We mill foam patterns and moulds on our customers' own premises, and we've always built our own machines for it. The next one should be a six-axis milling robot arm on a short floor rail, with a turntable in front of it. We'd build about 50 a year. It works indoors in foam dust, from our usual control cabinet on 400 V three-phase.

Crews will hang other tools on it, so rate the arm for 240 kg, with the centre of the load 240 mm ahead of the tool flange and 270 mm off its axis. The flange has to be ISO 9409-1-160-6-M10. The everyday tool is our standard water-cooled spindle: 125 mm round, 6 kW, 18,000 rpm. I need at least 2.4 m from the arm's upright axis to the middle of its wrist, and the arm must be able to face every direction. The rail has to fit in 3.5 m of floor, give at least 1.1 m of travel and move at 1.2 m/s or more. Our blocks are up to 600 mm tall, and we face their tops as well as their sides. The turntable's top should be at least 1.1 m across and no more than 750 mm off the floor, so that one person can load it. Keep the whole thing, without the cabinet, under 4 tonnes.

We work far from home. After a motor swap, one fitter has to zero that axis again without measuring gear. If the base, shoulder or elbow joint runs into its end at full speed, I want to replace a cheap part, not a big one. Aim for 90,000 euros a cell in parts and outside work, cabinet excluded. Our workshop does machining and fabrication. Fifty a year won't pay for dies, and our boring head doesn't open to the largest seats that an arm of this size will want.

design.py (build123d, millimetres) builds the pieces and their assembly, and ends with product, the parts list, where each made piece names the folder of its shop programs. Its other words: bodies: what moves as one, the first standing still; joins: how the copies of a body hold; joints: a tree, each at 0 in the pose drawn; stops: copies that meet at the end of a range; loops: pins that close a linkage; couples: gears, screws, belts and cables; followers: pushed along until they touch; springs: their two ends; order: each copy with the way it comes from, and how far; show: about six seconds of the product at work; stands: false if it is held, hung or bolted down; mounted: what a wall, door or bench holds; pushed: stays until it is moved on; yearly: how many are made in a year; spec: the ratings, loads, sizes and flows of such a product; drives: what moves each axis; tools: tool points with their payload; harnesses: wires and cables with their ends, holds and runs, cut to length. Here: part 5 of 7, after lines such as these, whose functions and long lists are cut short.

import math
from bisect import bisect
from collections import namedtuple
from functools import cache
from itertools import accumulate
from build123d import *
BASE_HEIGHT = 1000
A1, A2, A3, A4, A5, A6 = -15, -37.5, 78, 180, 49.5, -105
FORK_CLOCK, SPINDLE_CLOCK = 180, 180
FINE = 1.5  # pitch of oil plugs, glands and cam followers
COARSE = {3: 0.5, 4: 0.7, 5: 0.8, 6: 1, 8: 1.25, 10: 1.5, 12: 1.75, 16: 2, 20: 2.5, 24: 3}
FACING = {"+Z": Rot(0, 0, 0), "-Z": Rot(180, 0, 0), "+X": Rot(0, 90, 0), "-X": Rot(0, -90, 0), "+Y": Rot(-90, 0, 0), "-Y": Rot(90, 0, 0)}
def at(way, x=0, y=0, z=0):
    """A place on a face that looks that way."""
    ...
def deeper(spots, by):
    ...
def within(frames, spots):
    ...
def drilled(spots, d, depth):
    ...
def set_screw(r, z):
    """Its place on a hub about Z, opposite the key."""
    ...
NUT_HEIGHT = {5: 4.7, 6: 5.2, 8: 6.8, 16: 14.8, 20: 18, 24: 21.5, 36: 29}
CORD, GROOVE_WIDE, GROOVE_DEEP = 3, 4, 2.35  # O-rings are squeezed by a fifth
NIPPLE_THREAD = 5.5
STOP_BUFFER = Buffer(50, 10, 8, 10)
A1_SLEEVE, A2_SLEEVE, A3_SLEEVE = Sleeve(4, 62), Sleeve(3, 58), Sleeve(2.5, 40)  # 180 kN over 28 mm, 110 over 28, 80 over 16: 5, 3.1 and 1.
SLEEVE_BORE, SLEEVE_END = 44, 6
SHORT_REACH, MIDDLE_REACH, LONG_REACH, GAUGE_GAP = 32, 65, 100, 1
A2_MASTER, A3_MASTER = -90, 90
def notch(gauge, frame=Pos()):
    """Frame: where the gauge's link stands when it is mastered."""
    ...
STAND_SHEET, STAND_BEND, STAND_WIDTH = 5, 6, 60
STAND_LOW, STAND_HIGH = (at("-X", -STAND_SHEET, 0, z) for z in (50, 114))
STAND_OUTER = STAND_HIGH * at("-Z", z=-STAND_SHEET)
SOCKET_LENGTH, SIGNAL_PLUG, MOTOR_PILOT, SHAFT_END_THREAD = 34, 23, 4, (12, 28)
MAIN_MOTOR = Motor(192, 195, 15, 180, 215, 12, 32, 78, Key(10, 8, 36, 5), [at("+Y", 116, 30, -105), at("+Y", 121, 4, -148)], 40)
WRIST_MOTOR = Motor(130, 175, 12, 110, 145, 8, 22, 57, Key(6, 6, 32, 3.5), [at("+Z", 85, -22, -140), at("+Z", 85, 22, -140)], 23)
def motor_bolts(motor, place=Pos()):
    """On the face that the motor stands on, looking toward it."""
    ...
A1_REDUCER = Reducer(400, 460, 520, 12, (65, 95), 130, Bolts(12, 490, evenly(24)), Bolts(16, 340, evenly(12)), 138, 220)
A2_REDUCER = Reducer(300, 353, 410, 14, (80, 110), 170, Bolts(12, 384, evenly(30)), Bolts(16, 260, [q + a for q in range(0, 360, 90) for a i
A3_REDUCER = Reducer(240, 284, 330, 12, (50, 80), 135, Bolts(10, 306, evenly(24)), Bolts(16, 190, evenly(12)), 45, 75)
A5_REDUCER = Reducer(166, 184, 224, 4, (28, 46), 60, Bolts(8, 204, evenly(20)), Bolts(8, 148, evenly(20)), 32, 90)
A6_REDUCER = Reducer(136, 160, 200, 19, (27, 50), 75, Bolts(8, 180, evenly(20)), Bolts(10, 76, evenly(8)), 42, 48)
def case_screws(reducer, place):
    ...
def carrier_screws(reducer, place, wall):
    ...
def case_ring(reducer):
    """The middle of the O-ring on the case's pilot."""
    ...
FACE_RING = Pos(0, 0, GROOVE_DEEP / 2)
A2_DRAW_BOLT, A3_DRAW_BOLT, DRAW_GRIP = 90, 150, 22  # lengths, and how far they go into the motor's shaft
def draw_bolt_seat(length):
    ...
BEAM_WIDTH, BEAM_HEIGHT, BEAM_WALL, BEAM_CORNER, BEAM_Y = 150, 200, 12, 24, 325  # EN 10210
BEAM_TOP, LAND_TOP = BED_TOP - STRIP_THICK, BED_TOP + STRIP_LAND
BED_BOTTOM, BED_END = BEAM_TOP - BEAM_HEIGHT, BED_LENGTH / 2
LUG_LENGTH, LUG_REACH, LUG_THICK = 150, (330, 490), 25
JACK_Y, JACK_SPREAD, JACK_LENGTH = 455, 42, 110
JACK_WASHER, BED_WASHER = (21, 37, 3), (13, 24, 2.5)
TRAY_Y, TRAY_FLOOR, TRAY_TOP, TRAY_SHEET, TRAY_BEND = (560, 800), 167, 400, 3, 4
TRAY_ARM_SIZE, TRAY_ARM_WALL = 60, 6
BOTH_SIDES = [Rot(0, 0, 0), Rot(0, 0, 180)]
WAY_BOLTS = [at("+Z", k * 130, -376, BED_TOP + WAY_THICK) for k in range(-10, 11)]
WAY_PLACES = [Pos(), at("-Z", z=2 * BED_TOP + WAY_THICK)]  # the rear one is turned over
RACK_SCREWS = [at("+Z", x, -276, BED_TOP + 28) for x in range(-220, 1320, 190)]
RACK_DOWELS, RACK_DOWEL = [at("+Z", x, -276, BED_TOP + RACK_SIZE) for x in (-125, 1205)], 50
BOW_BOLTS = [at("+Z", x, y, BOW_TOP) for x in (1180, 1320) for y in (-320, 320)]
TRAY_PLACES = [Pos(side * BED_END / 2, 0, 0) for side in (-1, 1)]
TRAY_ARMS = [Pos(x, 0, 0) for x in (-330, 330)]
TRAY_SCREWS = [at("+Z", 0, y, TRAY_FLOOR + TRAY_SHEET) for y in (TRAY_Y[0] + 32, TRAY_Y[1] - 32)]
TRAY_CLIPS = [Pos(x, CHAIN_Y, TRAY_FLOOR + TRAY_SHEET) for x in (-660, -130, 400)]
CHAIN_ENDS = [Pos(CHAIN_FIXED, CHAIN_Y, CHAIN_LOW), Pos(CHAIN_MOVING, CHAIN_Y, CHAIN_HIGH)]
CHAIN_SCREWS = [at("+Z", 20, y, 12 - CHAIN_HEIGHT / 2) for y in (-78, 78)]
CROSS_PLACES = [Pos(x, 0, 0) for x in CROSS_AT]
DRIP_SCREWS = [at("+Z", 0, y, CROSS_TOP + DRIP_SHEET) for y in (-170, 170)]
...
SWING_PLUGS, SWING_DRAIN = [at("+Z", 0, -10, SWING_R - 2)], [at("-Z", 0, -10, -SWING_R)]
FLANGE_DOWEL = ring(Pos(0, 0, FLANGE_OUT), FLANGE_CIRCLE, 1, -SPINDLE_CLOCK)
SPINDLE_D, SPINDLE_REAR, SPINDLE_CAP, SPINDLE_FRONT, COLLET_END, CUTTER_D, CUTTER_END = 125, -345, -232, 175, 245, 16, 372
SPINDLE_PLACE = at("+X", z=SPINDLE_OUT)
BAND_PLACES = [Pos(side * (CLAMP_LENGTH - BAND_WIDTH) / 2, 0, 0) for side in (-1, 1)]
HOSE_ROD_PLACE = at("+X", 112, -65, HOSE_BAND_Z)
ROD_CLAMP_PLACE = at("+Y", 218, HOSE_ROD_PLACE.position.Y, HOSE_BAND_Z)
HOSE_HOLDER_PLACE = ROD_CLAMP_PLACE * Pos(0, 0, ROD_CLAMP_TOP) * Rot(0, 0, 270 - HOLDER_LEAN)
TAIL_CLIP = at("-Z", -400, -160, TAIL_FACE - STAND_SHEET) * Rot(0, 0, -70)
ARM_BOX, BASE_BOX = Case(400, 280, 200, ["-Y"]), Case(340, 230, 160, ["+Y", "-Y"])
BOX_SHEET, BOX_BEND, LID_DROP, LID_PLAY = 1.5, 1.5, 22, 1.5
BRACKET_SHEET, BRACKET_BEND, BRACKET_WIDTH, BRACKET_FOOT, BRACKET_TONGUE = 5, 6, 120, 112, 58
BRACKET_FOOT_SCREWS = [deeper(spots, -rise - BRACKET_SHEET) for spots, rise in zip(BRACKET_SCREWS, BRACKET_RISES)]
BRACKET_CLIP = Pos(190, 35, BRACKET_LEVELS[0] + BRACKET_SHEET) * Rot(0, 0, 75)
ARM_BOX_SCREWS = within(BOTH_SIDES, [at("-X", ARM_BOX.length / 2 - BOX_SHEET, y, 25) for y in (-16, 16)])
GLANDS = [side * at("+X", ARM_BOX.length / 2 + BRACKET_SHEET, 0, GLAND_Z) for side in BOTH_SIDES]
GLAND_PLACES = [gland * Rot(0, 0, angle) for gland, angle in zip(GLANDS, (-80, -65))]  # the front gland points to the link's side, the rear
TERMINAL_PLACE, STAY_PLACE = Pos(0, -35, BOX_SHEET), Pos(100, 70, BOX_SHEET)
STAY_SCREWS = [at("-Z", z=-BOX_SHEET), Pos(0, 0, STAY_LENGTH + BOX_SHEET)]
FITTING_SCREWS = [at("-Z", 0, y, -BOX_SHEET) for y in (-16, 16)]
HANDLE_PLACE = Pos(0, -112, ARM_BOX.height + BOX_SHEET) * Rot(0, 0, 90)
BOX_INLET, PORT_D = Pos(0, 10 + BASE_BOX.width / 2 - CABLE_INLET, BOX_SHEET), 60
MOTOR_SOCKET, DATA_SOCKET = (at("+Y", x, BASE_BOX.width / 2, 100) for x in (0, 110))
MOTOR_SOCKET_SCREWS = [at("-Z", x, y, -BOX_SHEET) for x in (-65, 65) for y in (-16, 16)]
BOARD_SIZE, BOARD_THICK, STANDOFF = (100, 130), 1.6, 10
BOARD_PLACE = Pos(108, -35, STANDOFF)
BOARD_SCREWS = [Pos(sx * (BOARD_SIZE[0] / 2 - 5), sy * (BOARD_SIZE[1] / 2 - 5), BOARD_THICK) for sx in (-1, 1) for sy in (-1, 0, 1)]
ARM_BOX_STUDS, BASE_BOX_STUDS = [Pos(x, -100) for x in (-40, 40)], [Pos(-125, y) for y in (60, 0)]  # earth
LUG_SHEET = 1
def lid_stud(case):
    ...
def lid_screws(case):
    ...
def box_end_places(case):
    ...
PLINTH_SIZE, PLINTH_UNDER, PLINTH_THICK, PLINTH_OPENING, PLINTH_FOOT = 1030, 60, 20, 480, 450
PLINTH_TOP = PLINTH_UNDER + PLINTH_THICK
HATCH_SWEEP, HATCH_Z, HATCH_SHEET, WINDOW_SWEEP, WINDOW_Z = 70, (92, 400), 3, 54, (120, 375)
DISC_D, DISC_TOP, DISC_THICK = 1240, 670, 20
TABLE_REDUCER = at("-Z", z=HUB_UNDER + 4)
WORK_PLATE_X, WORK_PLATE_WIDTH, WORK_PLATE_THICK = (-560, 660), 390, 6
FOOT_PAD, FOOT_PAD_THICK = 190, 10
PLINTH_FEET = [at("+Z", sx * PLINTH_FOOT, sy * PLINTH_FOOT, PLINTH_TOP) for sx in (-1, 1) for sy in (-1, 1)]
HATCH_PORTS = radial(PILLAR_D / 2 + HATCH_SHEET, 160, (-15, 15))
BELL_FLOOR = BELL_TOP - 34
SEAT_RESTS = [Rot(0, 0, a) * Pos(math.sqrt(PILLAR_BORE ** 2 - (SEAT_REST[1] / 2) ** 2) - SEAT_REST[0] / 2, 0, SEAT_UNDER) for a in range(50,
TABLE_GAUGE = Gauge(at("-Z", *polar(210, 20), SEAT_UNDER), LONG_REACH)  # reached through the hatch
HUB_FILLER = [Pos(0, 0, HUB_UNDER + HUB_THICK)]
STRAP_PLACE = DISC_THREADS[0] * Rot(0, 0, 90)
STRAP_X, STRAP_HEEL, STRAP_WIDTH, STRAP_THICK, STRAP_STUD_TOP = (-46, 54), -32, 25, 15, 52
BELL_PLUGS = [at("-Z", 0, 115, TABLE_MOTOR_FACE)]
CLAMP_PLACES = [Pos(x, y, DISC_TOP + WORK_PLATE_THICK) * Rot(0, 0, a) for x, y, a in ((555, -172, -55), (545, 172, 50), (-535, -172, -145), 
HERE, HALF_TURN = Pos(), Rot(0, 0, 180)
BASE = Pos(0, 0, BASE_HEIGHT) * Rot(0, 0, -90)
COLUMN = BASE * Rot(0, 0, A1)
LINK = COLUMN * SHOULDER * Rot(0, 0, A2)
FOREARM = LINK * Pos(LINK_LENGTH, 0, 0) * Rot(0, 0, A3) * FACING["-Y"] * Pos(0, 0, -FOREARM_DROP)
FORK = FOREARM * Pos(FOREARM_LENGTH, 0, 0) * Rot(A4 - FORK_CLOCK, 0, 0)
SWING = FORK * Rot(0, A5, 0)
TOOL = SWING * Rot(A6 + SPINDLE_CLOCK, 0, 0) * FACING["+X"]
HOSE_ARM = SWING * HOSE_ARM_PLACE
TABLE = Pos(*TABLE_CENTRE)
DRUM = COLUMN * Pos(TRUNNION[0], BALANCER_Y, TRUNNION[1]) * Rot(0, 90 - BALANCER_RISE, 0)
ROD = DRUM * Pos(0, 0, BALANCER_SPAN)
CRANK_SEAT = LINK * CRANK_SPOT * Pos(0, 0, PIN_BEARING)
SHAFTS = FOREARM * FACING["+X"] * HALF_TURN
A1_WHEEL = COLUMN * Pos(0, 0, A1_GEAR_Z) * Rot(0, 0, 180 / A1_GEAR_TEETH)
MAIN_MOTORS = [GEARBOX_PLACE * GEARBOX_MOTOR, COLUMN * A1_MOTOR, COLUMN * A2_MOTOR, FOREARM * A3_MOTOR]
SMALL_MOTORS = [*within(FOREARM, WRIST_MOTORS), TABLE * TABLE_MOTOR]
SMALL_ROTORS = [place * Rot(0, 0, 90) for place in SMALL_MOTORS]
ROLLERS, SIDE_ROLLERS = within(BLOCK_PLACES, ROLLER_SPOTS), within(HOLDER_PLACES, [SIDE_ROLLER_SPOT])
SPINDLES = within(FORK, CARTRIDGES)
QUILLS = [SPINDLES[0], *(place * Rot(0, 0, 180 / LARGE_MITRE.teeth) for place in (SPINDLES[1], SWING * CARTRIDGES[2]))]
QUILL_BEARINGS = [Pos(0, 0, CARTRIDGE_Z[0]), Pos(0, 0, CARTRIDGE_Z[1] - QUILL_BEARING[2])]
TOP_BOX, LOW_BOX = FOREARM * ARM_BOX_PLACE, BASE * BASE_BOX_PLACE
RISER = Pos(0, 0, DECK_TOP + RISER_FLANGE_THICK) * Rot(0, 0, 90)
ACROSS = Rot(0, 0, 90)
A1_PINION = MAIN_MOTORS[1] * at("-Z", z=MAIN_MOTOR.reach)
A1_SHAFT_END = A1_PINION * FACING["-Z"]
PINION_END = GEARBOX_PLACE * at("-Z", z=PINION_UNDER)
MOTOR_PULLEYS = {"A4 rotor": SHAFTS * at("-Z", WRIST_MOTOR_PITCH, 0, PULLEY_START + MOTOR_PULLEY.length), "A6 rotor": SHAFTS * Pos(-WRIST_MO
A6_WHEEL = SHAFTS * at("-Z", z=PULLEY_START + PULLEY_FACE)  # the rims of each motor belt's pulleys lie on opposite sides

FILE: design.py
IDLERS = dict(zip(("A6 idler", "A5 idler"), within(FORK, IDLER_SPOTS)))
INNER_SHAFTS = dict(zip(("A5 rotor", "A5 cross", "A5 input"), SPINDLES))
GAUGE_BRACKETS = {"forearm": FOREARM * FACING["+X"] * A4_GAUGE.spot, "swing": SWING * A6_GAUGE.spot}
# The A1 and A3 reducers are ordered with their notches, and A1 with its oil way
A1_CARRIER_HOLES = [notch(A1_GAUGE, A1_PLACE.inverse()), drilled([A1_SUMP * FACING["-Z"]], 10, A1_REDUCER.height)]
A3_NOTCH = notch(A3_GAUGE, (LINK_A3 * Rot(0, 0, A3_MASTER)).inverse())
STAND_CLIPS = {
    "carriage": [DECK_STAND * STAND_OUTER], "column": within(COLUMN, [stand * STAND_OUTER for stand in (*COLUMN_STANDS, SKIRT_STAND)]), "forearm": [FOREARM * FOREARM_STAND * STAND_LOW], "flange": [TOOL * TAIL_CLIP]}

STEEL, SHEET, ALLOY, TUBE_STEEL, IRON = "mild steel S235", "steel DC01", "alloy steel 42CrMo4", "structural steel S355", "ductile iron"
CASE_STEEL = "case-hardening steel 16MnCr5"
LIGHT, HARD_LIGHT, LIGHT_SHEET, LIGHT_CAST = "aluminium 6061-T6", "aluminium 7075-T6", "aluminium 5052-H32", "aluminium A356"
ORANGE, TABLE_ORANGE, GRAPHITE, BLACK, GREY, DARK_GREY = "#e2601f paint", "#cf6a30 paint", "#2a302f paint", "#1c1e22 paint", "#c4c9cf paint", "#5c554e paint"
ZINC, BLACKENED, RUBBER = "zinc steel", "blackened steel", "black rubber"

LARGE_SERVO = "AC servo motor 400 V 5 kW at 3000 rpm, 36 N m and 20 A at standstill, with resolver and 24 V holding brake"
SMALL_SERVO = "AC servo motor 400 V 2.8 kW at 3000 rpm, 12 N m and 7 A at standstill, with resolver and 24 V holding brake"
SPINDLE = "water-cooled motor spindle 125 mm, 380 V 6 kW, 18000 rpm, ER32"
RAIL_GEARBOX = "bevel planetary servo gearbox 9:1, 600 N m"
A1_UNIT = "hollow cycloidal reducer with main bearings, 5500 N m at 10 rpm, 43:1"
A2_UNIT = "cycloidal reducer with main bearings, 7900 N m at 10 rpm, 230:1"
A3_UNIT = "cycloidal reducer with main bearings, 5500 N m at 10 rpm, 214:1"
TABLE_UNIT = "cycloidal reducer with main bearings, 5500 N m at 10 rpm, 159:1"
A4_UNIT = "sealed hollow cycloidal reducer with main bearings, greased for life, 1700 N m at 10 rpm, 119:1"
A5_UNIT = "flat cycloidal reducer with main bearing, 1600 N m at 10 rpm, 159:1"
A6_UNIT = "cycloidal reducer with main bearings, 900 N m at 10 rpm, 65:1"
TRACK_ROLLER = "track roller bearing 110 x 36 on eccentric stud M36x3"
SIDE_ROLLER = "cam follower bearing 47 x 24 on eccentric stud M20x1.5"
TENSIONER = "flanged belt tensioner 52 x 22 with sealed bearing and eccentric hub"
ENERGY_CHAIN = "energy chain 130 x 80, R175, with end brackets"
SCREW_CLAMP = "screw clamp 125 mm"
MACHINE_MOUNT = "levelling machine mount 156 mm with M20 stud"


def made(material, finish, **more):
    return {"material": material, "finish": finish, **more}


def bought(name, finish, grams=None, **more):
    return {"bought": name, "finish": finish, **({"grams": grams} if grams else {}), **more}


def o_ring(bore):
    return bought(f"ORING {bore}x{CORD}", RUBBER, material="rubber NBR")


def point(place, x=0, y=0, z=0):
    return [round(v, 4) for v in (place * Pos(x, y, z)).position]


def way(place, x=0, y=0, z=1):
    return [round(v, 8) for v in (place * Pos(x, y, z)).position - place.position]


def male(d, start, end, pitch=None):
    return {"male": True, "d": d, "pitch": pitch or COARSE[d], "from": [0, 0, start], "to": [0, 0, end]}


def female(spots, d, depth, pitch=None):
    return [{"male": False, "d": d, "pitch": pitch or COARSE[d], "from": point(spot), "to": point(spot, z=-depth)} for spot in spots]


def buffer(size, grams):
    return bought(f"polyurethane stop buffer {size.d} x {size.height} with M{size.thread} stud, 95 Shore A", RUBBER, grams, material="rubber", threads=[male(size.thread, 0, -size.stud)])


def cartridge(reach, grams):
    return bought(f"sealed mastering gauge cartridge M12 with cap, reach {reach}", ZINC, grams, threads=[male(12, 0, -10)])


def carrier_threads(reducer):
    return female(carrier_screws(reducer, HERE, 0), reducer.carrier_bolts.thread, 2.25 * reducer.carrier_bolts.thread)


def fitting_threads(spots, depth):
    return female(deeper(spots, BOX_SHEET), 4, depth)


def on(owner, frames, spots=(HERE,)):
    return [(owner, place) for place in within(frames, spots)]


def on_quills(spots):
    return on_each(dict(zip(("A6 shaft", "A6 cross", "A6 quill"), QUILLS)), spots)


def on_each(frames, spots=(HERE,)):
    return [copy for owner, frame in frames.items() for copy in on(owner, frame, spots)]


def under(sheet):
    return [at("-Z", z=-sheet)]


def keys(d, heights):
    return [Pos(d / 2, 0, z) for z in heights]


def clinch_spots(case):
    return [spot * at("-Z", z=-2 * BOX_SHEET) for spot in lid_screws(case)]


STOP_SEATS = {A1_SLEEVE: on("carriage", BASE, A1_BUFFERS), A2_SLEEVE: on("column", COLUMN, A2_BUFFERS), A3_SLEEVE: on("forearm", FOREARM, A3_BUFFERS)}


def on_stops(height):
    return [(owner, seat * Pos(0, 0, height(sleeve))) for sleeve, seats in STOP_SEATS.items() for owner, seat in seats]


# Each piece: what it is, and the body and place of each copy.
PIECES = {
    # rail bed
    "Front beam": (made(STEEL, GRAPHITE), on("floor", HERE)),
    "Rear beam": (made(STEEL, GRAPHITE), on("floor", HERE)),
    "Front strip": (made(STEEL, GRAPHITE), on("floor", HERE)),
    "Rear strip": (made(STEEL, GRAPHITE), on("floor", HERE)),
    "Beam cap": (made(STEEL, GRAPHITE), on("floor", BOTH_SIDES, [at("+X", BED_END, y, BEAM_TOP - BEAM_HEIGHT / 2) for y in (-BEAM_Y, BEAM_Y)])),
    "Gauge post": (made(STEEL, GRAPHITE), on("floor", POST_PLACE)),
    "Cross member": (made(STEEL, GRAPHITE), on("floor", CROSS_PLACES)),
    "Drip sheet": (made(STEEL, "#8a8d8c paint"), on("floor", HERE)),
    "Foot lug": (made(TUBE_STEEL, GRAPHITE), on("floor", FOOT_PLACES)),
    "Floor plate": (made(STEEL, "#5d5558 paint"), on("floor", FOOT_PLACES)),
    "Jack nut": (bought("ISO4032 M20", ZINC), on("floor", FOOT_PLACES, deeper(JACKS, LUG_THICK + NUT_HEIGHT[20]))),
    "Jack washer": (bought("ISO7089 M20", ZINC), on("floor", FOOT_PLACES, JACKS)),
    "Jack lock nut": (bought("ISO4032 M20", ZINC), on("floor", FOOT_PLACES, deeper(JACKS, -JACK_WASHER[2]))),
    "Guideway": (made("steel C45", "steel"), on("floor", WAY_PLACES)),
    "Rack": (made(ALLOY, "steel"), on("floor", HERE)),
    "Rack dowel": (bought(f"ISO2338 10x{RACK_DOWEL}", "steel"), on("floor", deeper(RACK_DOWELS, RACK_DOWEL + 3))),
    "End bow": (made(TUBE_STEEL, "#4a4d52 paint"), on("floor", BOTH_SIDES)),
    "Rail buffer": (bought("cellular polyurethane buffer 125 x 155 with M16 stud", "#55565a rubber", 1300, material="rubber", threads=[male(16, 0, -26)]),
        on("floor", BOTH_SIDES, [BUFFER_SPOT])),
    "Tray arm": (made(STEEL, GRAPHITE), on("floor", TRAY_PLACES, TRAY_ARMS)),
    "Tube plug": (bought("ribbed insert for square tube 60 x 6", "black plastic", 20, material="LDPE"),
        on("floor", within(TRAY_PLACES, TRAY_ARMS), [at("+Y", 0, TRAY_Y[1], TRAY_FLOOR - TRAY_ARM_SIZE / 2)])),
    "Chain tray": (made(STEEL, "#3d424c paint"), on("floor", TRAY_PLACES)),
    "Chain nut": (bought("ISO4032 M6", ZINC), on("floor", within(CHAIN_ENDS[0], CHAIN_SCREWS), under(12 + TRAY_SHEET))),
    # carriage and riser
    "Deck": (made(STEEL, ORANGE), on("carriage", HERE)),
    "Cheek": (made(STEEL, ORANGE), on("carriage", BOTH_SIDES)),
    "Drive end plate": (made(STEEL, ORANGE), on("carriage", HERE)),
    "Idle end plate": (made(TUBE_STEEL, ORANGE), on("carriage", HERE)),
    "Shelf": (made(STEEL, ORANGE), on("carriage", HERE)),
    "Mesh block": (made(STEEL, ORANGE), on("carriage", MESH_BLOCKS)),
    "Striker": (made(STEEL, ORANGE), on("carriage", HERE)),
    "Shelf rib": (made(STEEL, ORANGE), on("carriage", HERE)),
    "Chain carrier": (made(STEEL, ORANGE), on("carriage", HERE)),
    "Energy chain": (bought(ENERGY_CHAIN, "black plastic", 3600, material="PA6-GF30"), on("carriage", HERE)),
    "Chain end": (bought(ENERGY_CHAIN, "black plastic", 400, material="PA6-GF30"), list(zip(("floor", "carriage"), CHAIN_ENDS))),
    "Roller block": (made(STEEL, ORANGE), on("carriage", BLOCK_PLACES)),
    "Side roller holder": (made(STEEL, ORANGE), on("carriage", HOLDER_PLACES)),
    "Roller stud": (bought(TRACK_ROLLER, "steel", 1400, threads=[male(ROLLER_STUD, -52, -90, 3)]), on("carriage", ROLLERS)),
    "Roller tyre": (bought(TRACK_ROLLER, "steel", 1900), [(f"roller {k}", place) for k, place in enumerate(ROLLERS, 1)]),
    "Roller nut": (bought("hexagon nut M36x3, DIN 934", BLACKENED, 370, threads=female([at("-Z")], ROLLER_STUD, NUT_HEIGHT[ROLLER_STUD], 3)),
        on("carriage", BLOCK_PLACES, ROLLER_NUTS)),
    "Side roller stud": (bought(SIDE_ROLLER, "steel", 220, threads=[male(SIDE_ROLLER_STUD, -27, -42, FINE)]), on("carriage", SIDE_ROLLERS)),
    "Side roller tyre": (bought(SIDE_ROLLER, "steel", 170), [(f"side roller {k}", place) for k, place in enumerate(SIDE_ROLLERS, 1)]),
    "Side roller nut": (bought("thin hexagon nut M20x1.5, DIN 439", ZINC, 35, threads=female([at("-Z")], SIDE_ROLLER_STUD, SIDE_ROLLER_STUD / 2, FINE)),
        on("carriage", SIDE_ROLLERS, under(HOLDER_Z[1] - HOLDER_ROOF))),
    "Gauge plate": (made(STEEL, BLACK), on("carriage", HERE)),
    "Rail gearbox": (bought(RAIL_GEARBOX, BLACK, 46000, threads=female(motor_bolts(MAIN_MOTOR, GEARBOX_MOTOR), 12, 28)), on("carriage", GEARBOX_PLACE)),
    "Rail gearbox output": (bought(RAIL_GEARBOX, "steel", 6000, threads=female([OUTPUT_END], 16, 36)), on("rail pinion", GEARBOX_PLACE)),
    "Rail gearbox input": (bought(RAIL_GEARBOX, "steel", 1500), on("rail rotor", MAIN_MOTORS[0])),
    "Rail pinion": (made(ALLOY, "steel"), on("rail pinion", GEARBOX_PLACE * Pos(0, 0, PINION_UNDER))),
    "Riser foot": (made(STEEL, ORANGE), on("carriage", Pos(0, 0, DECK_TOP))),
    "Riser drum": (made(STEEL, ORANGE), on("carriage", RISER)),
    "Riser head": (made(STEEL, ORANGE), on("carriage", Pos(0, 0, BASE_HEIGHT - RISER_FLANGE_THICK))),
    # motors: rail, A1, A2, A3; then A4, A5, A6, table
    "Main motor stator": (bought(LARGE_SERVO, BLACK, 19000), list(zip(("carriage", "column", "column", "forearm"), MAIN_MOTORS))),
    "Main motor rotor": (bought(LARGE_SERVO, "steel", 6500, threads=female([Pos(0, 0, MAIN_MOTOR.reach)], *SHAFT_END_THREAD)), list(zip(("rail rotor", "A1 rotor", "A2 rotor", "A3 rotor"), MAIN_MOTORS))),
    "Wrist motor stator": (bought(SMALL_SERVO, BLACK, 8500), list(zip(("forearm", "forearm", "forearm", "floor"), SMALL_MOTORS))),
    "Wrist motor rotor": (bought(SMALL_SERVO, "steel", 2600), list(zip(("A4 rotor", "A5 rotor", "A6 rotor", "table rotor"), SMALL_ROTORS))),
    # base and A1
    "Base": (made(IRON, ORANGE), on("carriage", BASE)),
    "Left cone": (made(SHEET, BLACK), on("carriage", BASE)),

    "Right cone": (made(SHEET, BLACK), on("carriage", BASE)),
    "Loop fence": (made(LIGHT_SHEET, "aluminium"), on("carriage", BASE * FENCE_PLACE)),
    "Fence foot": (made(LIGHT_SHEET, "aluminium"), on("carriage", BASE * FENCE_PLACE)),
    "Stop rocker": (made("wear steel 450 HB", BLACKENED), on("A1 stop", BASE * ROCKER_PIVOT * Rot(0, 0, ROCKER_LEAN))),
    "Rocker screw": (bought("shoulder screw 25 x 80 with M20 thread, 12.9", BLACKENED, 480, threads=[male(PIVOT_THREAD[0], -PIVOT_LENGTH, -PIVOT_LENGTH - PIVOT_THREAD[1])]),
        on("carriage", BASE * PIVOT_HEAD)),
    "Centre seal": (bought("shaft seal 110 x 140 x 12", RUBBER, 110, material="rubber NBR"), on("carriage", BASE * A1_PLACE * Pos(0, 0, -CENTRE_SEAL[2]))),
    "A1 reducer carrier": (bought(A1_UNIT, "steel", 82000, threads=carrier_threads(A1_REDUCER)), on("carriage", BASE * A1_PLACE)),
    "A1 reducer case": (bought(A1_UNIT, BLACKENED, 45000), on("column", COLUMN * A1_PLACE)),
    "A1 reducer input": (bought(A1_UNIT, "steel", 6500, threads=female(deeper(A1_GEAR_SCREWS, A1_GEAR_WEB + A1_FACE - A1_GEAR_Z), 8, 22)),
        on("A1 input", A1_WHEEL * Pos(0, 0, A1_FACE - A1_GEAR_Z))),
    "A1 gear": (made(ALLOY, "steel"), on("A1 input", A1_WHEEL)),
    "A1 pinion": (made(ALLOY, "steel"), on("A1 rotor", A1_PINION)),
    "Pinion washer": (bought("washer 13.5 x 44 x 4, DIN 440", ZINC, 43), on("A1 rotor", A1_SHAFT_END)),
    "Column": (made(IRON, ORANGE), on("column", COLUMN)),
    "Centre tube": (made(STEEL, ZINC), on("column", COLUMN)),
    "Cable plate": (made(LIGHT_SHEET, ORANGE), on("column", COLUMN)),
    "Shoulder guard": (made(STEEL, BLACK), on("column", COLUMN * SHOULDER)),
    "Pocket plate": (made(STEEL, BLACK), on("column", COLUMN, POCKET_SIDES)),
    "Fork pocket": (made(STEEL, BLACK), on("column", COLUMN, within(POCKET_SIDES, [POCKET_PLACE]))),
    "Sleeve seat": (made(STEEL, BLACKENED), on_stops(lambda sleeve: 0)),
    "A1 crush sleeve": (made(STEEL, BLACKENED), STOP_SEATS[A1_SLEEVE]),
    "A2 crush sleeve": (made(STEEL, BLACKENED), STOP_SEATS[A2_SLEEVE]),
    "A3 crush sleeve": (made(STEEL, BLACKENED), STOP_SEATS[A3_SLEEVE]),
    "Stop buffer": (buffer(STOP_BUFFER, 45), on_stops(lambda sleeve: sleeve.length)),
    "Base box": (made(SHEET, BLACK), on("carriage", LOW_BOX)),
    "Base box end": (made(SHEET, BLACK), on("carriage", LOW_BOX, box_end_places(BASE_BOX))),
    "Base box lid": (made(SHEET, BLACK), on("carriage", LOW_BOX)),
    "Base box gasket": (bought("self-adhesive EPDM foam strip 8 x 3, 1.15 m", RUBBER, 5, material="foam"), on("carriage", LOW_BOX)),
    # A2 and the balancer
    "A2 reducer carrier": (bought(A2_UNIT, "steel", 62000, threads=carrier_threads(A2_REDUCER)), on("column", COLUMN * A2_PLACE)),
    "A2 reducer case": (bought(A2_UNIT, ORANGE, 38000), on("link", LINK * LINK_A2)),
    "A2 reducer input": (bought(A2_UNIT, "steel", 1400), on("A2 rotor", MAIN_MOTORS[2])),
    "Input seal": (bought("shaft seal 45 x 62 x 8", RUBBER, 20, material="rubber FKM"),
        list(zip(("column", "forearm", "floor"), deeper([COLUMN * A2_SEAL, FOREARM * A3_SEAL, TABLE * Pos(0, 0, BELL_FLOOR)], INPUT_SEAL[2])))),
    "Link arm": (made(LIGHT_CAST, ORANGE), on("link", LINK)),
    "Crank pin": (made(ALLOY, BLACKENED), on("link", LINK * CRANK_SPOT)),
    "Pin washer": (made(STEEL, ZINC), on("link", CRANK_SEAT * Pos(0, 0, CRANK_BEARING[2])) + on("rail pinion", PINION_END)),
    "Crank bearing inner ring": (bought("sealed spherical roller bearing BS2-2210-2RS, 50 x 90 x 28", "steel", 200), on("link", CRANK_SEAT)),
    "Crank bearing outer ring": (bought("sealed spherical roller bearing BS2-2210-2RS, 50 x 90 x 28", "steel", 430), on("balancer rod", CRANK_SEAT)),
    "Balancer drum": (made(STEEL, BLACK), on("balancer", DRUM)),
    "Balancer head": (made(TUBE_STEEL, BLACK), on("balancer", DRUM)),
    "Rod guide": (made(STEEL, BLACK), on("balancer", DRUM)),
    "Balancer cap": (made(TUBE_STEEL, BLACK), on("balancer", DRUM)),
    "Balancer yoke": (made(STEEL, BLACK), on("balancer", DRUM)),
    "Yoke bush": (bought("wrapped bronze bush 35 x 39 x 20 with grease pockets and dust lip", "bronze", 38), on("balancer", DRUM, deeper(YOKE_SEATS, YOKE_BUSH[2]))),
    "Bronze bush": (bought("wrapped bronze bush 45 x 50 x 30 with grease pockets", "bronze", 90), on("balancer", DRUM * Pos(0, 0, GUIDE_Z[0]))),
    "Rod wiper": (bought("metal-cased wiper seal 45 x 55 x 7", RUBBER, 14, material="rubber NBR"), on("balancer", DRUM * Pos(0, 0, GUIDE_Z[1] - WIPER[2]))),
    "Grease nipple": (bought("grease nipple DIN 71412 A M6", ZINC, 3, threads=[male(6, 0, -NIPPLE_THREAD)]),
        on("balancer", DRUM * GUIDE_NIPPLE) + on("column", within(COLUMN, EAR_FACES), [TRUNNION_NIPPLE])),
    "Trunnion pin": (made(ALLOY, BLACKENED), on("column", COLUMN, EAR_FACES)),
    "Balancer rod": (made(ALLOY, "chrome"), on("balancer rod", ROD)),
    "Balancer piston": (made(TUBE_STEEL, "steel"), on("balancer rod", ROD)),
    "Guide ring": (bought("half of a two-piece piston guide ring 5.6 x 2.5, bronze-filled PTFE", "brown plastic", 18, material="PTFE"),
        on("balancer rod", ROD * Pos(0, 0, GUIDE_RING[1]), BOTH_SIDES)),
    "Rod eye": (made(ALLOY, BLACK), on("balancer rod", ROD)),
    "Outer spring": (made("spring steel", BLACKENED), on("balancer", ROD * Pos(0, 0, PISTON_FACE))),
    "Middle spring": (made("spring steel", BLACKENED), on("balancer", ROD * Pos(0, 0, PISTON_FACE))),
    "Inner spring": (made("spring steel", BLACKENED), on("balancer", ROD * Pos(0, 0, PISTON_FACE))),
    # A3 and the forearm
    "A3 reducer carrier": (bought(A3_UNIT, "steel", 35000, threads=carrier_threads(A3_REDUCER)), on("link", LINK * LINK_A3)),
    "A3 reducer case": (bought(A3_UNIT, ORANGE, 21000), on("forearm", FOREARM * FOREARM_A3)),
    "A3 reducer input": (bought(A3_UNIT, "steel", 2200), on("A3 rotor", MAIN_MOTORS[3])),
    "Forearm": (made(LIGHT_CAST, ORANGE), on("forearm", FOREARM)),
    "Side cap": (bought("rubber-coated end cap 110 x 12", "#39445a rubber", 90, material="rubber NBR"), on("forearm", FOREARM * SIDE_CAP)),
    "Motor plate": (made(LIGHT, ORANGE), on("forearm", FOREARM)),
    "Nut bar": (made("steel C45", BLACKENED), on("forearm", FOREARM, NUT_BARS)),
    "Shaft bearing outer ring": (bought("ball bearing 61912-2RS", "steel", 120), on("forearm", SHAFTS * Pos(0, 0, BULKHEAD))),
    "Shaft bearing inner ring": (bought("ball bearing 61912-2RS", "steel", 80), on("A4 shaft", SHAFTS * Pos(0, 0, BULKHEAD))),
    "Bearing retainer": (made(STEEL, ZINC), on("forearm", FOREARM)),
    "Tube bearing outer ring": (bought("ball bearing 61909-2RS C3", "steel", 85), on("A4 shaft", SHAFTS * Pos(0, 0, TUBE_BEARING_X))),
    "Tube bearing inner ring": (bought("ball bearing 61909-2RS C3", "steel", 55), on("A6 shaft", SHAFTS * Pos(0, 0, TUBE_BEARING_X))),
    "A4 circlip": (bought("circlip DIN 471 60 x 2", BLACKENED, 13, material="spring steel", flexible=True), on("A4 shaft", SHAFTS * at("-Z", z=BULKHEAD))),
    "A6 circlip": (bought("lugless circlip for a DIN 471 groove 45 x 1.75", BLACKENED, 6, material="spring steel", flexible=True), on("A6 shaft", SHAFTS * at("-Z", z=TUBE_BEARING_X))),
    "Pulley circlip": (bought("lugless circlip for a DIN 472 groove 68 x 2.5", BLACKENED, 16, material="spring steel", flexible=True), on("A4 shaft", SHAFTS * at("-Z", z=TUBE_BEARING_X))),
    "A4 tube": (made(TUBE_STEEL, "steel"), on("A4 shaft", SHAFTS)),
    "A4 rear stub": (made(TUBE_STEEL, "steel"), on("A4 shaft", SHAFTS)),
    "A4 front stub": (made(TUBE_STEEL, "steel"), on("A4 shaft", SHAFTS)),
    "A6 tube": (made(TUBE_STEEL, "steel"), on("A6 shaft", SHAFTS)),
    "A6 rear stub": (made(TUBE_STEEL, "steel"), on("A6 shaft", SHAFTS)),
    "A6 front stub": (made(TUBE_STEEL, "steel"), on("A6 shaft", SHAFTS)),
    "A5 tube": (made(ALLOY, "steel"), on("A5 rotor", SHAFTS)),
    "A5 coupling": (made(ALLOY, "steel"), on("A5 rotor", SHAFTS)),
    "A4 pulley": (made("steel C45", "steel"), on("A4 shaft", SHAFTS * Pos(0, 0, A4_PULLEY_X))),  # steel, so that its two fits hold when it is warm
    "A6 pulley": (made(HARD_LIGHT, "aluminium"), on("A6 shaft", A6_WHEEL)),
    "Motor pulley": (made(HARD_LIGHT, "aluminium"), on_each(MOTOR_PULLEYS)),
    "Motor belt": (bought("toothed belt HTD 552-8M-20", RUBBER, 65, material="rubber CR"),
        on("forearm", SHAFTS, [Pos(0, 0, A4_PULLEY_X + 1), Pos(0, 0, PULLEY_START + 1) * HALF_TURN])),
    "Tube key": (bought("parallel key 8 x 5 x 20", "steel", 6),
        on("A4 shaft", SHAFTS, keys(A4_PULLEY.bore, A4_TUBE_KEYS)) + on("A6 shaft", SHAFTS, keys(A6_PULLEY.bore, A6_TUBE_KEYS))),
    "Box stool": (made(LIGHT, ORANGE), on("forearm", FOREARM)),
    "Box spacer": (made(LIGHT, ORANGE), on("forearm", FOREARM, BRACKET_SCREWS[1])),
    "Front bracket": (made(STEEL, DARK_GREY), on("forearm", FOREARM)),
    "Rear bracket": (made(STEEL, DARK_GREY), on("forearm", FOREARM)),
    "Arm box": (made(SHEET, GREY), on("forearm", TOP_BOX)),
    "Arm box end": (made(SHEET, GREY), on("forearm", TOP_BOX, box_end_places(ARM_BOX))),
    "Arm box lid": (made(SHEET, GREY), on("forearm", TOP_BOX)),
    "Arm box gasket": (bought("self-adhesive EPDM foam strip 8 x 3, 1.35 m", RUBBER, 6, material="foam"), on("forearm", TOP_BOX)),
    "Lid stay": (made(LIGHT, "aluminium"), on("forearm", TOP_BOX * STAY_PLACE)),
    "Clinch nut": (bought("CLINCH M5", ZINC), on("carriage", LOW_BOX, clinch_spots(BASE_BOX)) + on("forearm", TOP_BOX, clinch_spots(ARM_BOX))),
    # wrist
    "Wrist body": (made(LIGHT, ORANGE), on("forearm", FOREARM * FACING["+X"])),
    "A4 reducer case": (bought(A4_UNIT, ORANGE, 6000), on("forearm", FOREARM * A4_PLACE)),
    "A4 reducer carrier": (bought(A4_UNIT, "steel", 8500), on("fork", FOREARM * A4_PLACE)),
    "A4 reducer input": (bought(A4_UNIT, "steel", 1400), on("A4 shaft", FOREARM * A4_PLACE)),
    "Fork": (made(LIGHT_CAST, ORANGE), on("fork", FORK)),
    "Wrist buffer": (buffer(STOP_BUFFER, 45), on("fork", FORK, A5_BUFFERS)),
    "Belt cover": (made(LIGHT, ORANGE), on("fork", FORK)),
    "Cheek cap": (made(LIGHT, ORANGE), on("fork", FORK * CHEEK_CAP_PLACE)),
    "Bearing cartridge": (made("steel C45", "steel"), on("fork", SPINDLES)),
    "Quill bearing outer ring": (bought("ball bearing 6007-2RS C3", "steel", 105), on("fork", SPINDLES, QUILL_BEARINGS)),
    "Quill bearing inner ring": (bought("ball bearing 6007-2RS C3", "steel", 50), on_quills(QUILL_BEARINGS)),
    "Quill": (made(ALLOY, "steel"), on_quills([HERE])),
    "Needle bearing": (bought("sealed drawn cup needle bearing HK1514-RS", "steel", 12), on_quills([Pos(0, 0, QUILL_Z[0]), Pos(0, 0, QUILL_Z[1] - NEEDLES[2])])),
    "Quill key": (bought("parallel key 8 x 5 x 16", "steel", 4), on_quills(keys(LARGE_MITRE.bore, QUILL_KEYS))),
    "Large mitre gear": (bought("hardened mitre gear, module 2, 44 teeth", "steel", 400), on_quills([HERE]) + on("A6 input", SWING * FACING["+X"] * HALF_TURN)),
    "Small mitre gear": (bought("hardened mitre gear, module 2, 22 teeth", "steel", 120, threads=female(set_screw(SMALL_MITRE.hub / 2, MITRE_SCREW), 5, 6.5)),
        on_each(INNER_SHAFTS)[:2]),
    "Thrust washer": (bought("bronze thrust washer 15 x 28 x 1", "bronze", 3.5),
        on_each(INNER_SHAFTS, [Pos(0, 0, SMALL_MITRE.back)]) + on_each(INNER_SHAFTS, [at("-Z", z=STUB_Z[1] - SHAFT_PULLEY.length)])[1:]),
    "Stub shaft": (made(CASE_STEEL, "steel"), on("A5 rotor", SPINDLES[0]) + on("A5 cross", SPINDLES[1])),
    "Cross shaft": (made(CASE_STEEL, "steel"), on("A5 input", SPINDLES[2])),
    "Set collar": (bought("set collar 15 x 25 x 12", "steel", 28, threads=female(set_screw(SET_COLLAR[1] / 2, SET_COLLAR[2] / 2), 5, 5)),
        on("A5 input", SPINDLES[2] * Pos(0, 0, SMALL_MITRE.back - SET_COLLAR[2]))),
    "Shaft key": (bought("parallel key 5 x 5 x 20", "steel", 4),
        [copy for owner, frame, heights in (("A5 rotor", SPINDLES[0], STUB_KEYS), ("A5 cross", SPINDLES[1], STUB_KEYS), ("A5 input", SPINDLES[2], CROSS_KEYS), ("A5 rotor", SHAFTS, COUPLING_KEYS)) for copy in on(owner, frame, keys(SMALL_MITRE.bore, heights))]),
    "Quill pulley": (made(HARD_LIGHT, "aluminium"), on_quills([at("-Z", z=QUILL_Z[1])])[1:]),
    "Shaft pulley": (made(HARD_LIGHT, "aluminium"), on("A5 cross", SPINDLES[1] * at("-Z", z=STUB_Z[1])) + on("A5 input", SPINDLES[2] * at("-Z", z=STUB_Z[1]))),
    "Wrist belt": (bought("toothed belt HTD 688-8M-20", RUBBER, 80, material="rubber CR"),
        on("fork", [SPINDLES[1] * Pos(0, 0, QUILL_Z[1] - BELT_WIDTH - 1), SPINDLES[2] * Pos(0, 0, STUB_Z[1] - 1) * Rot(0, 180, 0)])),
    "Idler hub": (bought(TENSIONER, "steel", 120), on("fork", list(IDLERS.values()))),
    "Idler roller": (bought(TENSIONER, "steel", 150), on_each(IDLERS)),
    "Swing bearing inner ring": (bought("ball bearing 61819-2RS", "steel", 130), on("fork", SPINDLES[2] * Pos(0, 0, -SWING_SIDE - SWING_SEAL[2] - SWING_BEARING[2]))),
    "Swing bearing outer ring": (bought("ball bearing 61819-2RS", "steel", 170), on("swing", SPINDLES[2] * Pos(0, 0, -SWING_SIDE - SWING_SEAL[2] - SWING_BEARING[2]))),
    "Swing seal": (bought("shaft seal 95 x 120 x 8", RUBBER, 60, material="rubber NBR"), on("swing", SPINDLES[2] * at("-Z", z=-SWING_SIDE))),
    "A5 reducer carrier": (bought(A5_UNIT, "steel", 7500, threads=carrier_threads(A5_REDUCER)), on("fork", FORK * A5_PLACE)),
    "A5 reducer case": (bought(A5_UNIT, ORANGE, 3600), on("swing", SWING * A5_PLACE)),
    "A5 reducer input": (bought(A5_UNIT, "steel", 250), on("A5 input", FORK * A5_PLACE)),
    "Swing housing": (made(LIGHT_CAST, ORANGE), on("swing", SWING)),
    "A6 reducer case": (bought(A6_UNIT, ORANGE, 4500), on("swing", SWING * A6_PLACE)),
    "A6 reducer carrier": (bought(A6_UNIT, "steel", 6000, threads=carrier_threads(A6_REDUCER)), on("flange", SWING * Rot(A6 + SPINDLE_CLOCK, 0, 0) * A6_PLACE)),
    "A6 reducer input": (bought(A6_UNIT, "steel", 1400), on("A6 input", SWING * A6_PLACE)),
    # A1, A2, A3 and the table run in oil, which stands below the column's top; the mitre gears, A5 and A6 run in grease
    "A1 case ring": (o_ring(A1_REDUCER.body - 5), on("column", COLUMN * A1_PLACE * case_ring(A1_REDUCER))),
    "A2 case ring": (o_ring(A2_REDUCER.body - 5), on("link", LINK * LINK_A2 * case_ring(A2_REDUCER))),
    "A3 case ring": (o_ring(A3_REDUCER.body - 5), on_each({"forearm": FOREARM * FOREARM_A3, "floor": TABLE * TABLE_REDUCER}, [case_ring(A3_REDUCER)])),
    "A5 case ring": (o_ring(A5_REDUCER.body - 5), on("swing", SWING * A5_PLACE * case_ring(A5_REDUCER))),
    "A6 case ring": (o_ring(A6_REDUCER.body - 5), on("swing", SWING * A6_PLACE * case_ring(A6_REDUCER))),
    "A1 face ring": (o_ring(A1_REDUCER.face_ring), on("carriage", BASE * A1_PLACE * FACE_RING)),
    "A2 face ring": (o_ring(A2_REDUCER.face_ring), on("column", COLUMN * A2_PLACE * FACE_RING)),
    "A3 face ring": (o_ring(A3_REDUCER.face_ring), on_each({"link": LINK * LINK_A3, "table": TABLE * TABLE_REDUCER}, [FACE_RING])),
    "A5 face ring": (o_ring(A5_REDUCER.face_ring), on("fork", FORK * A5_PLACE * FACE_RING)),
    "A6 face ring": (o_ring(A6_REDUCER.face_ring), on("flange", SWING * A6_PLACE * FACE_RING)),
    "Cheek ring": (o_ring(CHEEK_BORE - 5), on("fork", FORK * CHEEK_CAP_PLACE * Pos(0, 0, CHEEK_GROOVE[1] + GROOVE_WIDE / 2))),
    "Cartridge ring": (o_ring(CARTRIDGE_D - 5), on("fork", SPINDLES, [Pos(0, 0, CARTRIDGE_GROOVE[1] + GROOVE_WIDE / 2)])),
    "Oil plug": (bought("screw plug DIN 908 M16x1.5 with sealing ring", ZINC, 22, threads=[male(16, 0, -12, FINE)]),
        on("column", COLUMN, COLUMN_PLUGS) + on("link", LINK, LINK_PLUGS) + on("forearm", FOREARM, FOREARM_PLUGS) + on("swing", SWING, SWING_PLUGS) + on("floor", TABLE, BELL_PLUGS)),
    "Taper plug": (bought("taper plug DIN 906 M16x1.5", ZINC, 12, threads=[male(16, 0, -10, FINE)]),
        on("carriage", BASE, A1_DRAIN) + on("link", LINK, LINK_DRAINS) + on("fork", FORK, FORK_PLUGS) + on("swing", SWING, SWING_DRAIN) + on("table", TABLE, HUB_FILLER) + on("balancer", DRUM, JACK_THREAD)),
    "Long gauge": (cartridge(LONG_REACH, 75), on("carriage", RAIL_GAUGE.spot) + on("column", COLUMN, [A1_GAUGE.spot, A2_GAUGE.spot]) + on("floor", TABLE * TABLE_GAUGE.spot)),
    "Middle gauge": (cartridge(MIDDLE_REACH, 62), on("link", LINK * A3_GAUGE.spot) + on("fork", FORK * A5_GAUGE.spot)),
    "Short gauge": (cartridge(SHORT_REACH, 50), on_each(GAUGE_BRACKETS)),
    "Gauge holder": (made(STEEL, ZINC), on("fork", FORK * A5_GAUGE.spot)),
    "Gauge bracket": (made(STEEL, ZINC), on_each(GAUGE_BRACKETS)),
    # tool
    "Tool flange": (made(ALLOY, BLACKENED), on("flange", TOOL)),
    "Flange dowel": (bought("ISO2338 10x24", "steel"), on("flange", TOOL, deeper(FLANGE_DOWEL, 12))),
    "Hose stay": (made(STEEL, BLACK), on("swing", HOSE_ARM * HOSE_STAY_PLACE)),
    "Hose arm": (made(LIGHT, BLACK), on("swing", HOSE_ARM)),
    "Hose band": (made(LIGHT, BLACK), on("swing", HOSE_ARM)),
    "Hose rod": (made(LIGHT, BLACK), on("swing", HOSE_ARM * HOSE_ROD_PLACE)),
    "Rod clamp": (made(LIGHT, BLACK), on("swing", HOSE_ARM * ROD_CLAMP_PLACE)),
    "Rod clamp cap": (made(LIGHT, BLACK), on("swing", HOSE_ARM * ROD_CLAMP_PLACE)),
    "Hose holder": (bought("hinged conduit holder 35 with trumpet mouths and M10 stud", "black plastic", 120, threads=[male(10, 0, -11)]), on("swing", HOSE_ARM * HOSE_HOLDER_PLACE)),
    "Tail bracket": (made(STEEL, BLACK), on("flange", TOOL)),
    "Spindle plate": (made(LIGHT, BLACK), on("flange", TOOL)),
    "Spindle neck": (made(LIGHT, BLACK), on("flange", TOOL)),
    "Spindle saddle": (made(LIGHT, BLACK), on("flange", TOOL)),
    "Clamp band": (made(LIGHT, BLACK), on("flange", TOOL, BAND_PLACES)),
    "Spindle body": (bought(SPINDLE, "stainless steel", 19000), on("flange", TOOL * SPINDLE_PLACE)),
    "Spindle cap": (bought(SPINDLE, BLACK, 2500), on("flange", TOOL * SPINDLE_PLACE)),
    "Spindle shaft": (bought(SPINDLE, "steel", 7000, threads=[male(40, COLLET_END - 30, COLLET_END - 12, 1.5)]), on("cutter", TOOL * SPINDLE_PLACE)),
    "Collet": (bought("ER32 spring collet 16 mm, DIN 6499", "steel", 130), on("cutter", TOOL * SPINDLE_PLACE)),
    "Collet nut": (bought("ER32 clamping nut M40x1.5", "steel", 150, threads=female([at("-Z", z=COLLET_END - 24)], 40, 16, 1.5)), on("cutter", TOOL * SPINDLE_PLACE)),
    "Cutter": (bought("long-series foam cutter 16 mm", "steel", 220), on("cutter", TOOL * SPINDLE_PLACE)),
    # turntable
    "Foot pad": (made("rubber NR", RUBBER), on("floor", TABLE, deeper(PLINTH_FEET, PLINTH_TOP))),

    "Levelling foot": (bought(MACHINE_MOUNT, "#e8a012 paint", 2600), on("floor", TABLE, deeper(PLINTH_FEET, PLINTH_TOP - FOOT_PAD_THICK))),
    "Levelling stud": (bought(MACHINE_MOUNT, ZINC, 300, threads=[male(20, 40, 135)]), on("floor", TABLE, deeper(PLINTH_FEET, PLINTH_TOP - FOOT_PAD_THICK))),
    "Levelling nut": (bought("ISO4035 M20", ZINC), on("floor", within(TABLE, PLINTH_FEET), under(PLINTH_THICK))),
    "Table plate": (made(STEEL, TABLE_ORANGE), on("floor", TABLE)),
    "Table pillar": (made(STEEL, TABLE_ORANGE), on("floor", TABLE)),
    "Table hatch": (made(STEEL, TABLE_ORANGE), on("floor", TABLE)),
    "Seat rest": (made(STEEL, TABLE_ORANGE), on("floor", TABLE, SEAT_RESTS)),
    "Table seat": (made(STEEL, TABLE_ORANGE), on("floor", TABLE)),
    "Motor bell": (made(LIGHT, "aluminium"), on("floor", TABLE)),
    "Table reducer case": (bought(TABLE_UNIT, BLACKENED, 21000), on("floor", TABLE * TABLE_REDUCER)),
    "Table reducer carrier": (bought(TABLE_UNIT, "steel", 35000, threads=carrier_threads(A3_REDUCER)), on("table", TABLE * TABLE_REDUCER)),
    "Table reducer input": (bought(TABLE_UNIT, "steel", 1400), on("table rotor", TABLE * Rot(0, 0, 90) * TABLE_REDUCER)),
    "Table hub": (made(STEEL, BLACK), on("table", TABLE)),
    "Table disc": (made(STEEL, TABLE_ORANGE), on("table", TABLE)),
    "Work plate": (made(STEEL, "#4b5160 paint"), on("table", TABLE)),
    "Strap": (made(STEEL, BLACKENED), on("table", TABLE * STRAP_PLACE)),
    "Strap stud": (bought("ROD M8x70", BLACKENED), on("table", TABLE * STRAP_PLACE * Pos(0, 0, STRAP_STUD_TOP))),
    "Strap washer": (bought("ISO7089 M8", BLACKENED), on("table", TABLE * STRAP_PLACE * Pos(0, 0, STRAP_THICK))),
    "Strap nut": (bought("ISO4032 M8", BLACKENED), on("table", TABLE * STRAP_PLACE * Pos(0, 0, STRAP_THICK + M8_WASHER[2]))),
    "Clamp bow": (bought(SCREW_CLAMP, BLACKENED, 1050, threads=female([at("-Z", z=-162)], 12, 30)), on("table", TABLE, CLAMP_PLACES)),
    "Clamp screw": (bought(SCREW_CLAMP, BLACKENED, 260, threads=[male(12, -205, -40)]), on("table", TABLE, CLAMP_PLACES)),
    "Foam block": (bought("polystyrene foam block", "white foam", 1900, material="foam", prop=True), on("table", TABLE * Pos(0, 0, DISC_TOP + WORK_PLATE_THICK))),
    # electrics
    "Conduit stand": (made(STEEL, BLACK), on("carriage", DECK_STAND) + on("column", COLUMN, [*COLUMN_STANDS, SKIRT_STAND])),
    "Elbow stand": (made(STEEL, ORANGE), on("forearm", FOREARM * FOREARM_STAND)),
    "Tray clip": (bought("hinged conduit clip 50 with M8 stud", "black plastic", 36, threads=[male(8, 0, -9)]), on("floor", TRAY_PLACES[1], TRAY_CLIPS)),
    "Large clip": (bought("hinged conduit clip 48 with M8 stud", "black plastic", 35, threads=[male(8, 0, -9)]),
        on("carriage", BASE * BASE_CLIP) + on("column", COLUMN, [*COLUMN_CLIPS, COLUMN_STANDS[1] * STAND_OUTER * Rot(0, 0, LOOP_LEAN)]) + on("link", LINK, LINK_CLIPS) + on("forearm", FOREARM, [FOREARM_STAND * STAND_LOW * ACROSS, *FOREARM_CLIPS])),
    "Small clip": (bought("hinged conduit clip 35 with M8 stud", "black plastic", 30, threads=[male(8, 0, -9)]),
        on("carriage", DECK_STAND * STAND_OUTER * ACROSS) + on("column", COLUMN, [COLUMN_STANDS[0] * STAND_OUTER, *SKIRT_CLIPS, SKIRT_STAND * STAND_OUTER]) + on("link", LINK, LINK_CONDUIT_CLIPS) + on("forearm", FOREARM * BRACKET_CLIP) + on("flange", TOOL * TAIL_CLIP)),
    "Jam nut": (bought("ISO4035 M8", ZINC),
        on_each(STAND_CLIPS, under(STAND_SHEET)) + on("floor", within(TRAY_PLACES[1], TRAY_CLIPS), under(TRAY_SHEET))),
    "Conduit gland": (bought("conduit gland M40x1.5, 90 degree bend", "black plastic", 45, threads=[male(40, 0, -12, 1.5)]), on("forearm", TOP_BOX, GLAND_PLACES)),
    "Gland nut": (bought("lock nut M40x1.5", "black plastic", 4, threads=female([at("-Z")], 40, 5, 1.5)), on("forearm", TOP_BOX, within(GLANDS, under(BRACKET_SHEET + BOX_SHEET)))),
    "Lid handle": (bought("flat cabinet handle 110 mm", "black plastic", 45, threads=fitting_threads(FITTING_SCREWS, 8.5)), on("forearm", TOP_BOX * HANDLE_PLACE)),
    "Terminal block": (bought("terminal block, 4 ways of 4 mm2 with a third PE clamp, 690 V 32 A", "grey plastic", 150, threads=fitting_threads(FITTING_SCREWS, 8.5)),
        on("forearm", TOP_BOX * TERMINAL_PLACE)),
    "Box grommet": (bought("rubber grommet 60 x 50", RUBBER, 12, material="rubber"), on("carriage", LOW_BOX * BOX_INLET)),
    "Motor socket": (bought("heavy-duty panel socket 24 B with six servo modules, 830 V 40 A", "aluminium", 420, threads=fitting_threads(MOTOR_SOCKET_SCREWS, 8)),
        on("carriage", LOW_BOX * MOTOR_SOCKET)),
    "Data socket": (bought("M23 panel socket, 6 poles", "nickel", 60, threads=[male(20, 0, -10, 1.5)]), on("carriage", LOW_BOX * DATA_SOCKET)),
    "Data socket nut": (bought("lock nut M20x1.5", "nickel", 10, threads=female([at("-Z")], 20, 5, 1.5)), on("carriage", LOW_BOX * DATA_SOCKET * at("-Z", z=-BOX_SHEET))),
    "Standoff": (bought("STANDOFF M3x10", ZINC), on("carriage", LOW_BOX * BOARD_PLACE, deeper(BOARD_SCREWS, STANDOFF + BOARD_THICK))),
    "Resolver board": (made("FR4", "green plastic"), on("carriage", LOW_BOX * BOARD_PLACE)),
    "Riser grommet": (bought("rubber grommet 50 x 42 x 13", RUBBER, 14, material="rubber"), on("carriage", RISER, RISER_PORT.spots)),
    "Cone grommet": (bought("slit rubber grommet 50 x 46 x 3", RUBBER, 6, material="rubber"), on("carriage", BASE, CONE_INLET.spots)),
    "Motor gland": (bought("cable gland M16x1.5, for cables of 6 to 10", "black plastic", 8, threads=[male(16, 0, -8.5, FINE)]),
        on("floor", TABLE * HATCH_PORTS[0], under(HATCH_SHEET + 0.2))),
    "Resolver gland": (bought("cable gland M16x1.5, for cables of 4 to 8", "black plastic", 8, threads=[male(16, 0, -8.5, FINE)]),
        on("floor", TABLE * HATCH_PORTS[1], under(HATCH_SHEET + 0.2))),
    "Hatch nut": (bought("lock nut M16x1.5", "black plastic", 2, threads=female([at("-Z")], 16, 5, FINE)), on("floor", TABLE, HATCH_PORTS)),
    "Earth stud": (bought("STUD M5x12", ZINC), on("carriage", LOW_BOX, [*BASE_BOX_STUDS, lid_stud(BASE_BOX)]) + on("forearm", TOP_BOX, [*ARM_BOX_STUDS, lid_stud(ARM_BOX)])),
    "Earth nut": (bought("ISO4032 M5", ZINC),
        on("carriage", LOW_BOX, deeper([*BASE_BOX_STUDS, lid_stud(BASE_BOX)], -BOX_SHEET - LUG_SHEET)) + on("forearm", TOP_BOX, deeper([*ARM_BOX_STUDS, lid_stud(ARM_BOX)], -BOX_SHEET - LUG_SHEET))),
    # screws: cap screws are 12.9, the others 10.9; all but the earth bolts go in with thread locker
    "Jack stud": (bought("ROD M20x110", ZINC), on("floor", FOOT_PLACES, deeper(JACKS, BED_BOTTOM - JACK_LENGTH))),
    "Guideway washer": (bought("ISO7089 M12", ZINC), on("floor", BOTH_SIDES, WAY_BOLTS)),
    "Guideway bolt": (bought("ISO4017 M12x50", ZINC), on("floor", BOTH_SIDES, deeper(WAY_BOLTS, -BED_WASHER[2]))),
    "Rack screw": (bought("ISO4762 M10x40", BLACKENED), on("floor", RACK_SCREWS)),
    "Bow washer": (bought("ISO7089 M12", ZINC), on("floor", BOTH_SIDES, BOW_BOLTS)),
    "Bow bolt": (bought("ISO4017 M12x70", ZINC), on("floor", BOTH_SIDES, deeper(BOW_BOLTS, -BED_WASHER[2]))),
    "Tray screw": (bought("ISO7380 M6x12", ZINC), on("floor", within(TRAY_PLACES, TRAY_ARMS), TRAY_SCREWS)),
    "Chain screw": (bought("ISO4762 M6x20", ZINC), on("floor", CHAIN_ENDS[0], CHAIN_SCREWS) + on("carriage", CHAIN_ENDS[1], CHAIN_SCREWS)),
    "Drip sheet screw": (bought("ISO7380 M6x12", ZINC), on("floor", CROSS_PLACES, DRIP_SCREWS)),
    "Block screw": (bought("ISO4762 M16x40", BLACKENED), on("carriage", BLOCK_PLACES, BLOCK_SCREWS)),
    "Holder screw": (bought("ISO4762 M16x110", ZINC), on("carriage", BOTH_SIDES, holder_screws("-X", -HOLDER_X - HOLDER_LENGTH / 2) + holder_screws("+X", HOLDER_X + HOLDER_LENGTH / 2))),
    "Gauge plate screw": (bought("ISO4762 M10x25", ZINC), on("carriage", CAM_PLATE_SCREWS)),
    "Gearbox bolt": (bought("ISO4017 M16x40", ZINC), on("carriage", GEARBOX_PLACE, GEARBOX_BOLTS)),
    "Mesh screw": (bought("ISO4026 M10x35", BLACKENED), on("carriage", MESH_BLOCKS, deeper([MESH_THREAD], MESH_BLOCK[1] + MESH_GAP - 35))),
    "Pinion bolt": (bought("ISO4017 M16x30", ZINC), on("rail pinion", PINION_END * Pos(0, 0, 6))),
    "Main motor screw": (bought("ISO4762 M12x35", BLACKENED), [copy for owner, place in zip(("carriage", "column", "column", "forearm"), MAIN_MOTORS) for copy in on(owner, deeper(motor_bolts(MAIN_MOTOR, place), -MAIN_MOTOR.flange))]),
    "Wrist motor screw": (bought("ISO4762 M8x25", BLACKENED), [copy for owner, place in zip(("forearm", "forearm", "forearm", "floor"), SMALL_MOTORS) for copy in on(owner, deeper(motor_bolts(WRIST_MOTOR, place), -WRIST_MOTOR.flange))]),
    "Riser bolt": (bought("ISO4017 M24x60", BLACKENED), on("carriage", riser_bolts(DECK_TOP + RISER_FLANGE_THICK))),
    "Base bolt": (bought("ISO4017 M24x90", BLACKENED), on("carriage", BASE, BASE_BOLTS)),
    "Cone screw": (bought("ISO7380 M6x12", ZINC), on("carriage", BASE, CONE_SCREWS)),
    "Fence screw": (bought("ISO4762 M6x12", ZINC), on("carriage", BASE * FENCE_PLACE, FENCE_SCREWS)),
    "Base box screw": (bought("ISO4762 M8x16", ZINC), on("carriage", BASE, deeper(BASE_BOX_SCREWS, -BOX_SHEET))),
    "Lid screw": (bought("ISO7380 M5x10", ZINC), on("carriage", LOW_BOX, lid_screws(BASE_BOX)) + on("forearm", TOP_BOX, lid_screws(ARM_BOX))),
    "Stay screw": (bought("ISO7380 M5x10", ZINC), on("forearm", TOP_BOX * STAY_PLACE, STAY_SCREWS)),
    "A1 carrier screw": (bought("ISO4762 M16x50", BLACKENED), on("carriage", BASE, A1_CARRIER_SCREWS)),
    "A1 case screw": (bought("ISO4762 M12x50", BLACKENED), on("column", COLUMN, case_screws(A1_REDUCER, A1_PLACE))),
    "A1 gear screw": (bought("ISO4762 M8x30", BLACKENED), on("A1 input", A1_WHEEL, A1_GEAR_SCREWS)),
    "A1 pinion bolt": (bought("ISO4017 M12x25", ZINC), on("A1 rotor", A1_SHAFT_END * Pos(0, 0, PINION_WASHER[2]))),
    "Centre tube screw": (bought("ISO4762 M6x20", BLACKENED), on("column", COLUMN, TUBE_SCREWS)),
    "Cable plate screw": (bought("ISO7380 M6x20", ZINC), on("column", COLUMN, SKIRT_SCREWS)),
    "Guard screw": (bought("ISO7380 M6x12", BLACKENED), on("column", COLUMN, GUARD_SCREWS)),
    "Sleeve screw": (bought("ISO4762 M8x16", BLACKENED), on_stops(lambda sleeve: SLEEVE_END)),
    "Pocket screw": (bought("ISO4762 M16x30", ZINC), on("column", COLUMN, within(POCKET_SIDES, POCKET_SCREWS))),
    "A2 carrier screw": (bought("ISO4762 M16x55", BLACKENED), on("column", COLUMN, A2_CARRIER_SCREWS)),
    "A2 case screw": (bought("ISO4762 M12x55", ORANGE), on("link", LINK, case_screws(A2_REDUCER, LINK_A2))),
    "A2 draw bolt": (bought(f"ISO4762 M12x{A2_DRAW_BOLT}", BLACKENED), on("A2 rotor", MAIN_MOTORS[2] * draw_bolt_seat(A2_DRAW_BOLT))),
    "Crank screw": (bought("ISO4762 M6x20", BLACKENED), on("link", LINK * CRANK_SPOT, CRANK_SCREWS)),
    "Pad screw": (bought("ISO4762 M6x8", BLACKENED), on("link", LINK, PAD_SCREWS)),
    "Crank pin bolt": (bought("ISO4017 M16x30", ZINC), on("link", CRANK_SEAT * Pos(0, 0, CRANK_BEARING[2] + 6))),
    "Trunnion screw": (bought("ISO4762 M6x20", BLACKENED), on("column", COLUMN, within(EAR_FACES, PIN_SCREWS))),
    "Tie rod": (bought(f"ROD M16x{TIE_LENGTH}", ZINC), on("balancer", DRUM, deeper(TIE_NUTS, HEAD_FRONT - CAP_BACK - TIE_LENGTH))),  # 8.8, which stretches
    "Tie nut": (bought("ISO4032 M16", ZINC), on("balancer", DRUM, TIE_NUTS)),
    "Piston bolt": (bought("ISO4017 M24x60", BLACKENED), on("balancer rod", ROD * at("-Z", z=ROD_END - PISTON_THICK))),
    "Eye stud": (bought("ROD M24x80", BLACKENED), on("balancer rod", ROD * Pos(0, 0, 40 - EYE_SHANK))),
    "A3 washer": (bought("ISO7089 M16", ZINC), on("link", LINK, A3_CARRIER_SCREWS)),
    "A3 carrier screw": (bought("ISO4762 M16x100", BLACKENED), on("link", LINK, deeper(A3_CARRIER_SCREWS, -A3_WASHER[2]))),
    "A3 case screw": (bought("ISO4762 M10x50", ORANGE), on("forearm", FOREARM, case_screws(A3_REDUCER, FOREARM_A3))),
    "A3 draw bolt": (bought(f"ISO4762 M12x{A3_DRAW_BOLT}", BLACKENED), on("A3 rotor", MAIN_MOTORS[3] * draw_bolt_seat(A3_DRAW_BOLT))),
    "Motor plate screw": (bought("ISO4762 M8x35", BLACKENED), on("forearm", FOREARM, PLATE_SCREWS)),
    "Retainer screw": (bought("ISO7380 M5x12", BLACKENED), on("forearm", FOREARM, RETAINER_SCREWS)),
    "Stool screw": (bought("ISO4762 M8x70", ZINC), on("forearm", FOREARM, BRACKET_FOOT_SCREWS[0])),
    "Bracket screw": (bought("ISO4762 M8x50", ZINC), on("forearm", FOREARM, BRACKET_FOOT_SCREWS[1])),
    "Arm box screw": (bought("ISO7380 M6x8", ZINC), on("forearm", TOP_BOX, ARM_BOX_SCREWS)),
    "Wrist body screw": (bought("ISO4762 M10x55", BLACKENED), on("forearm", FOREARM, WRIST_BODY_SCREWS)),
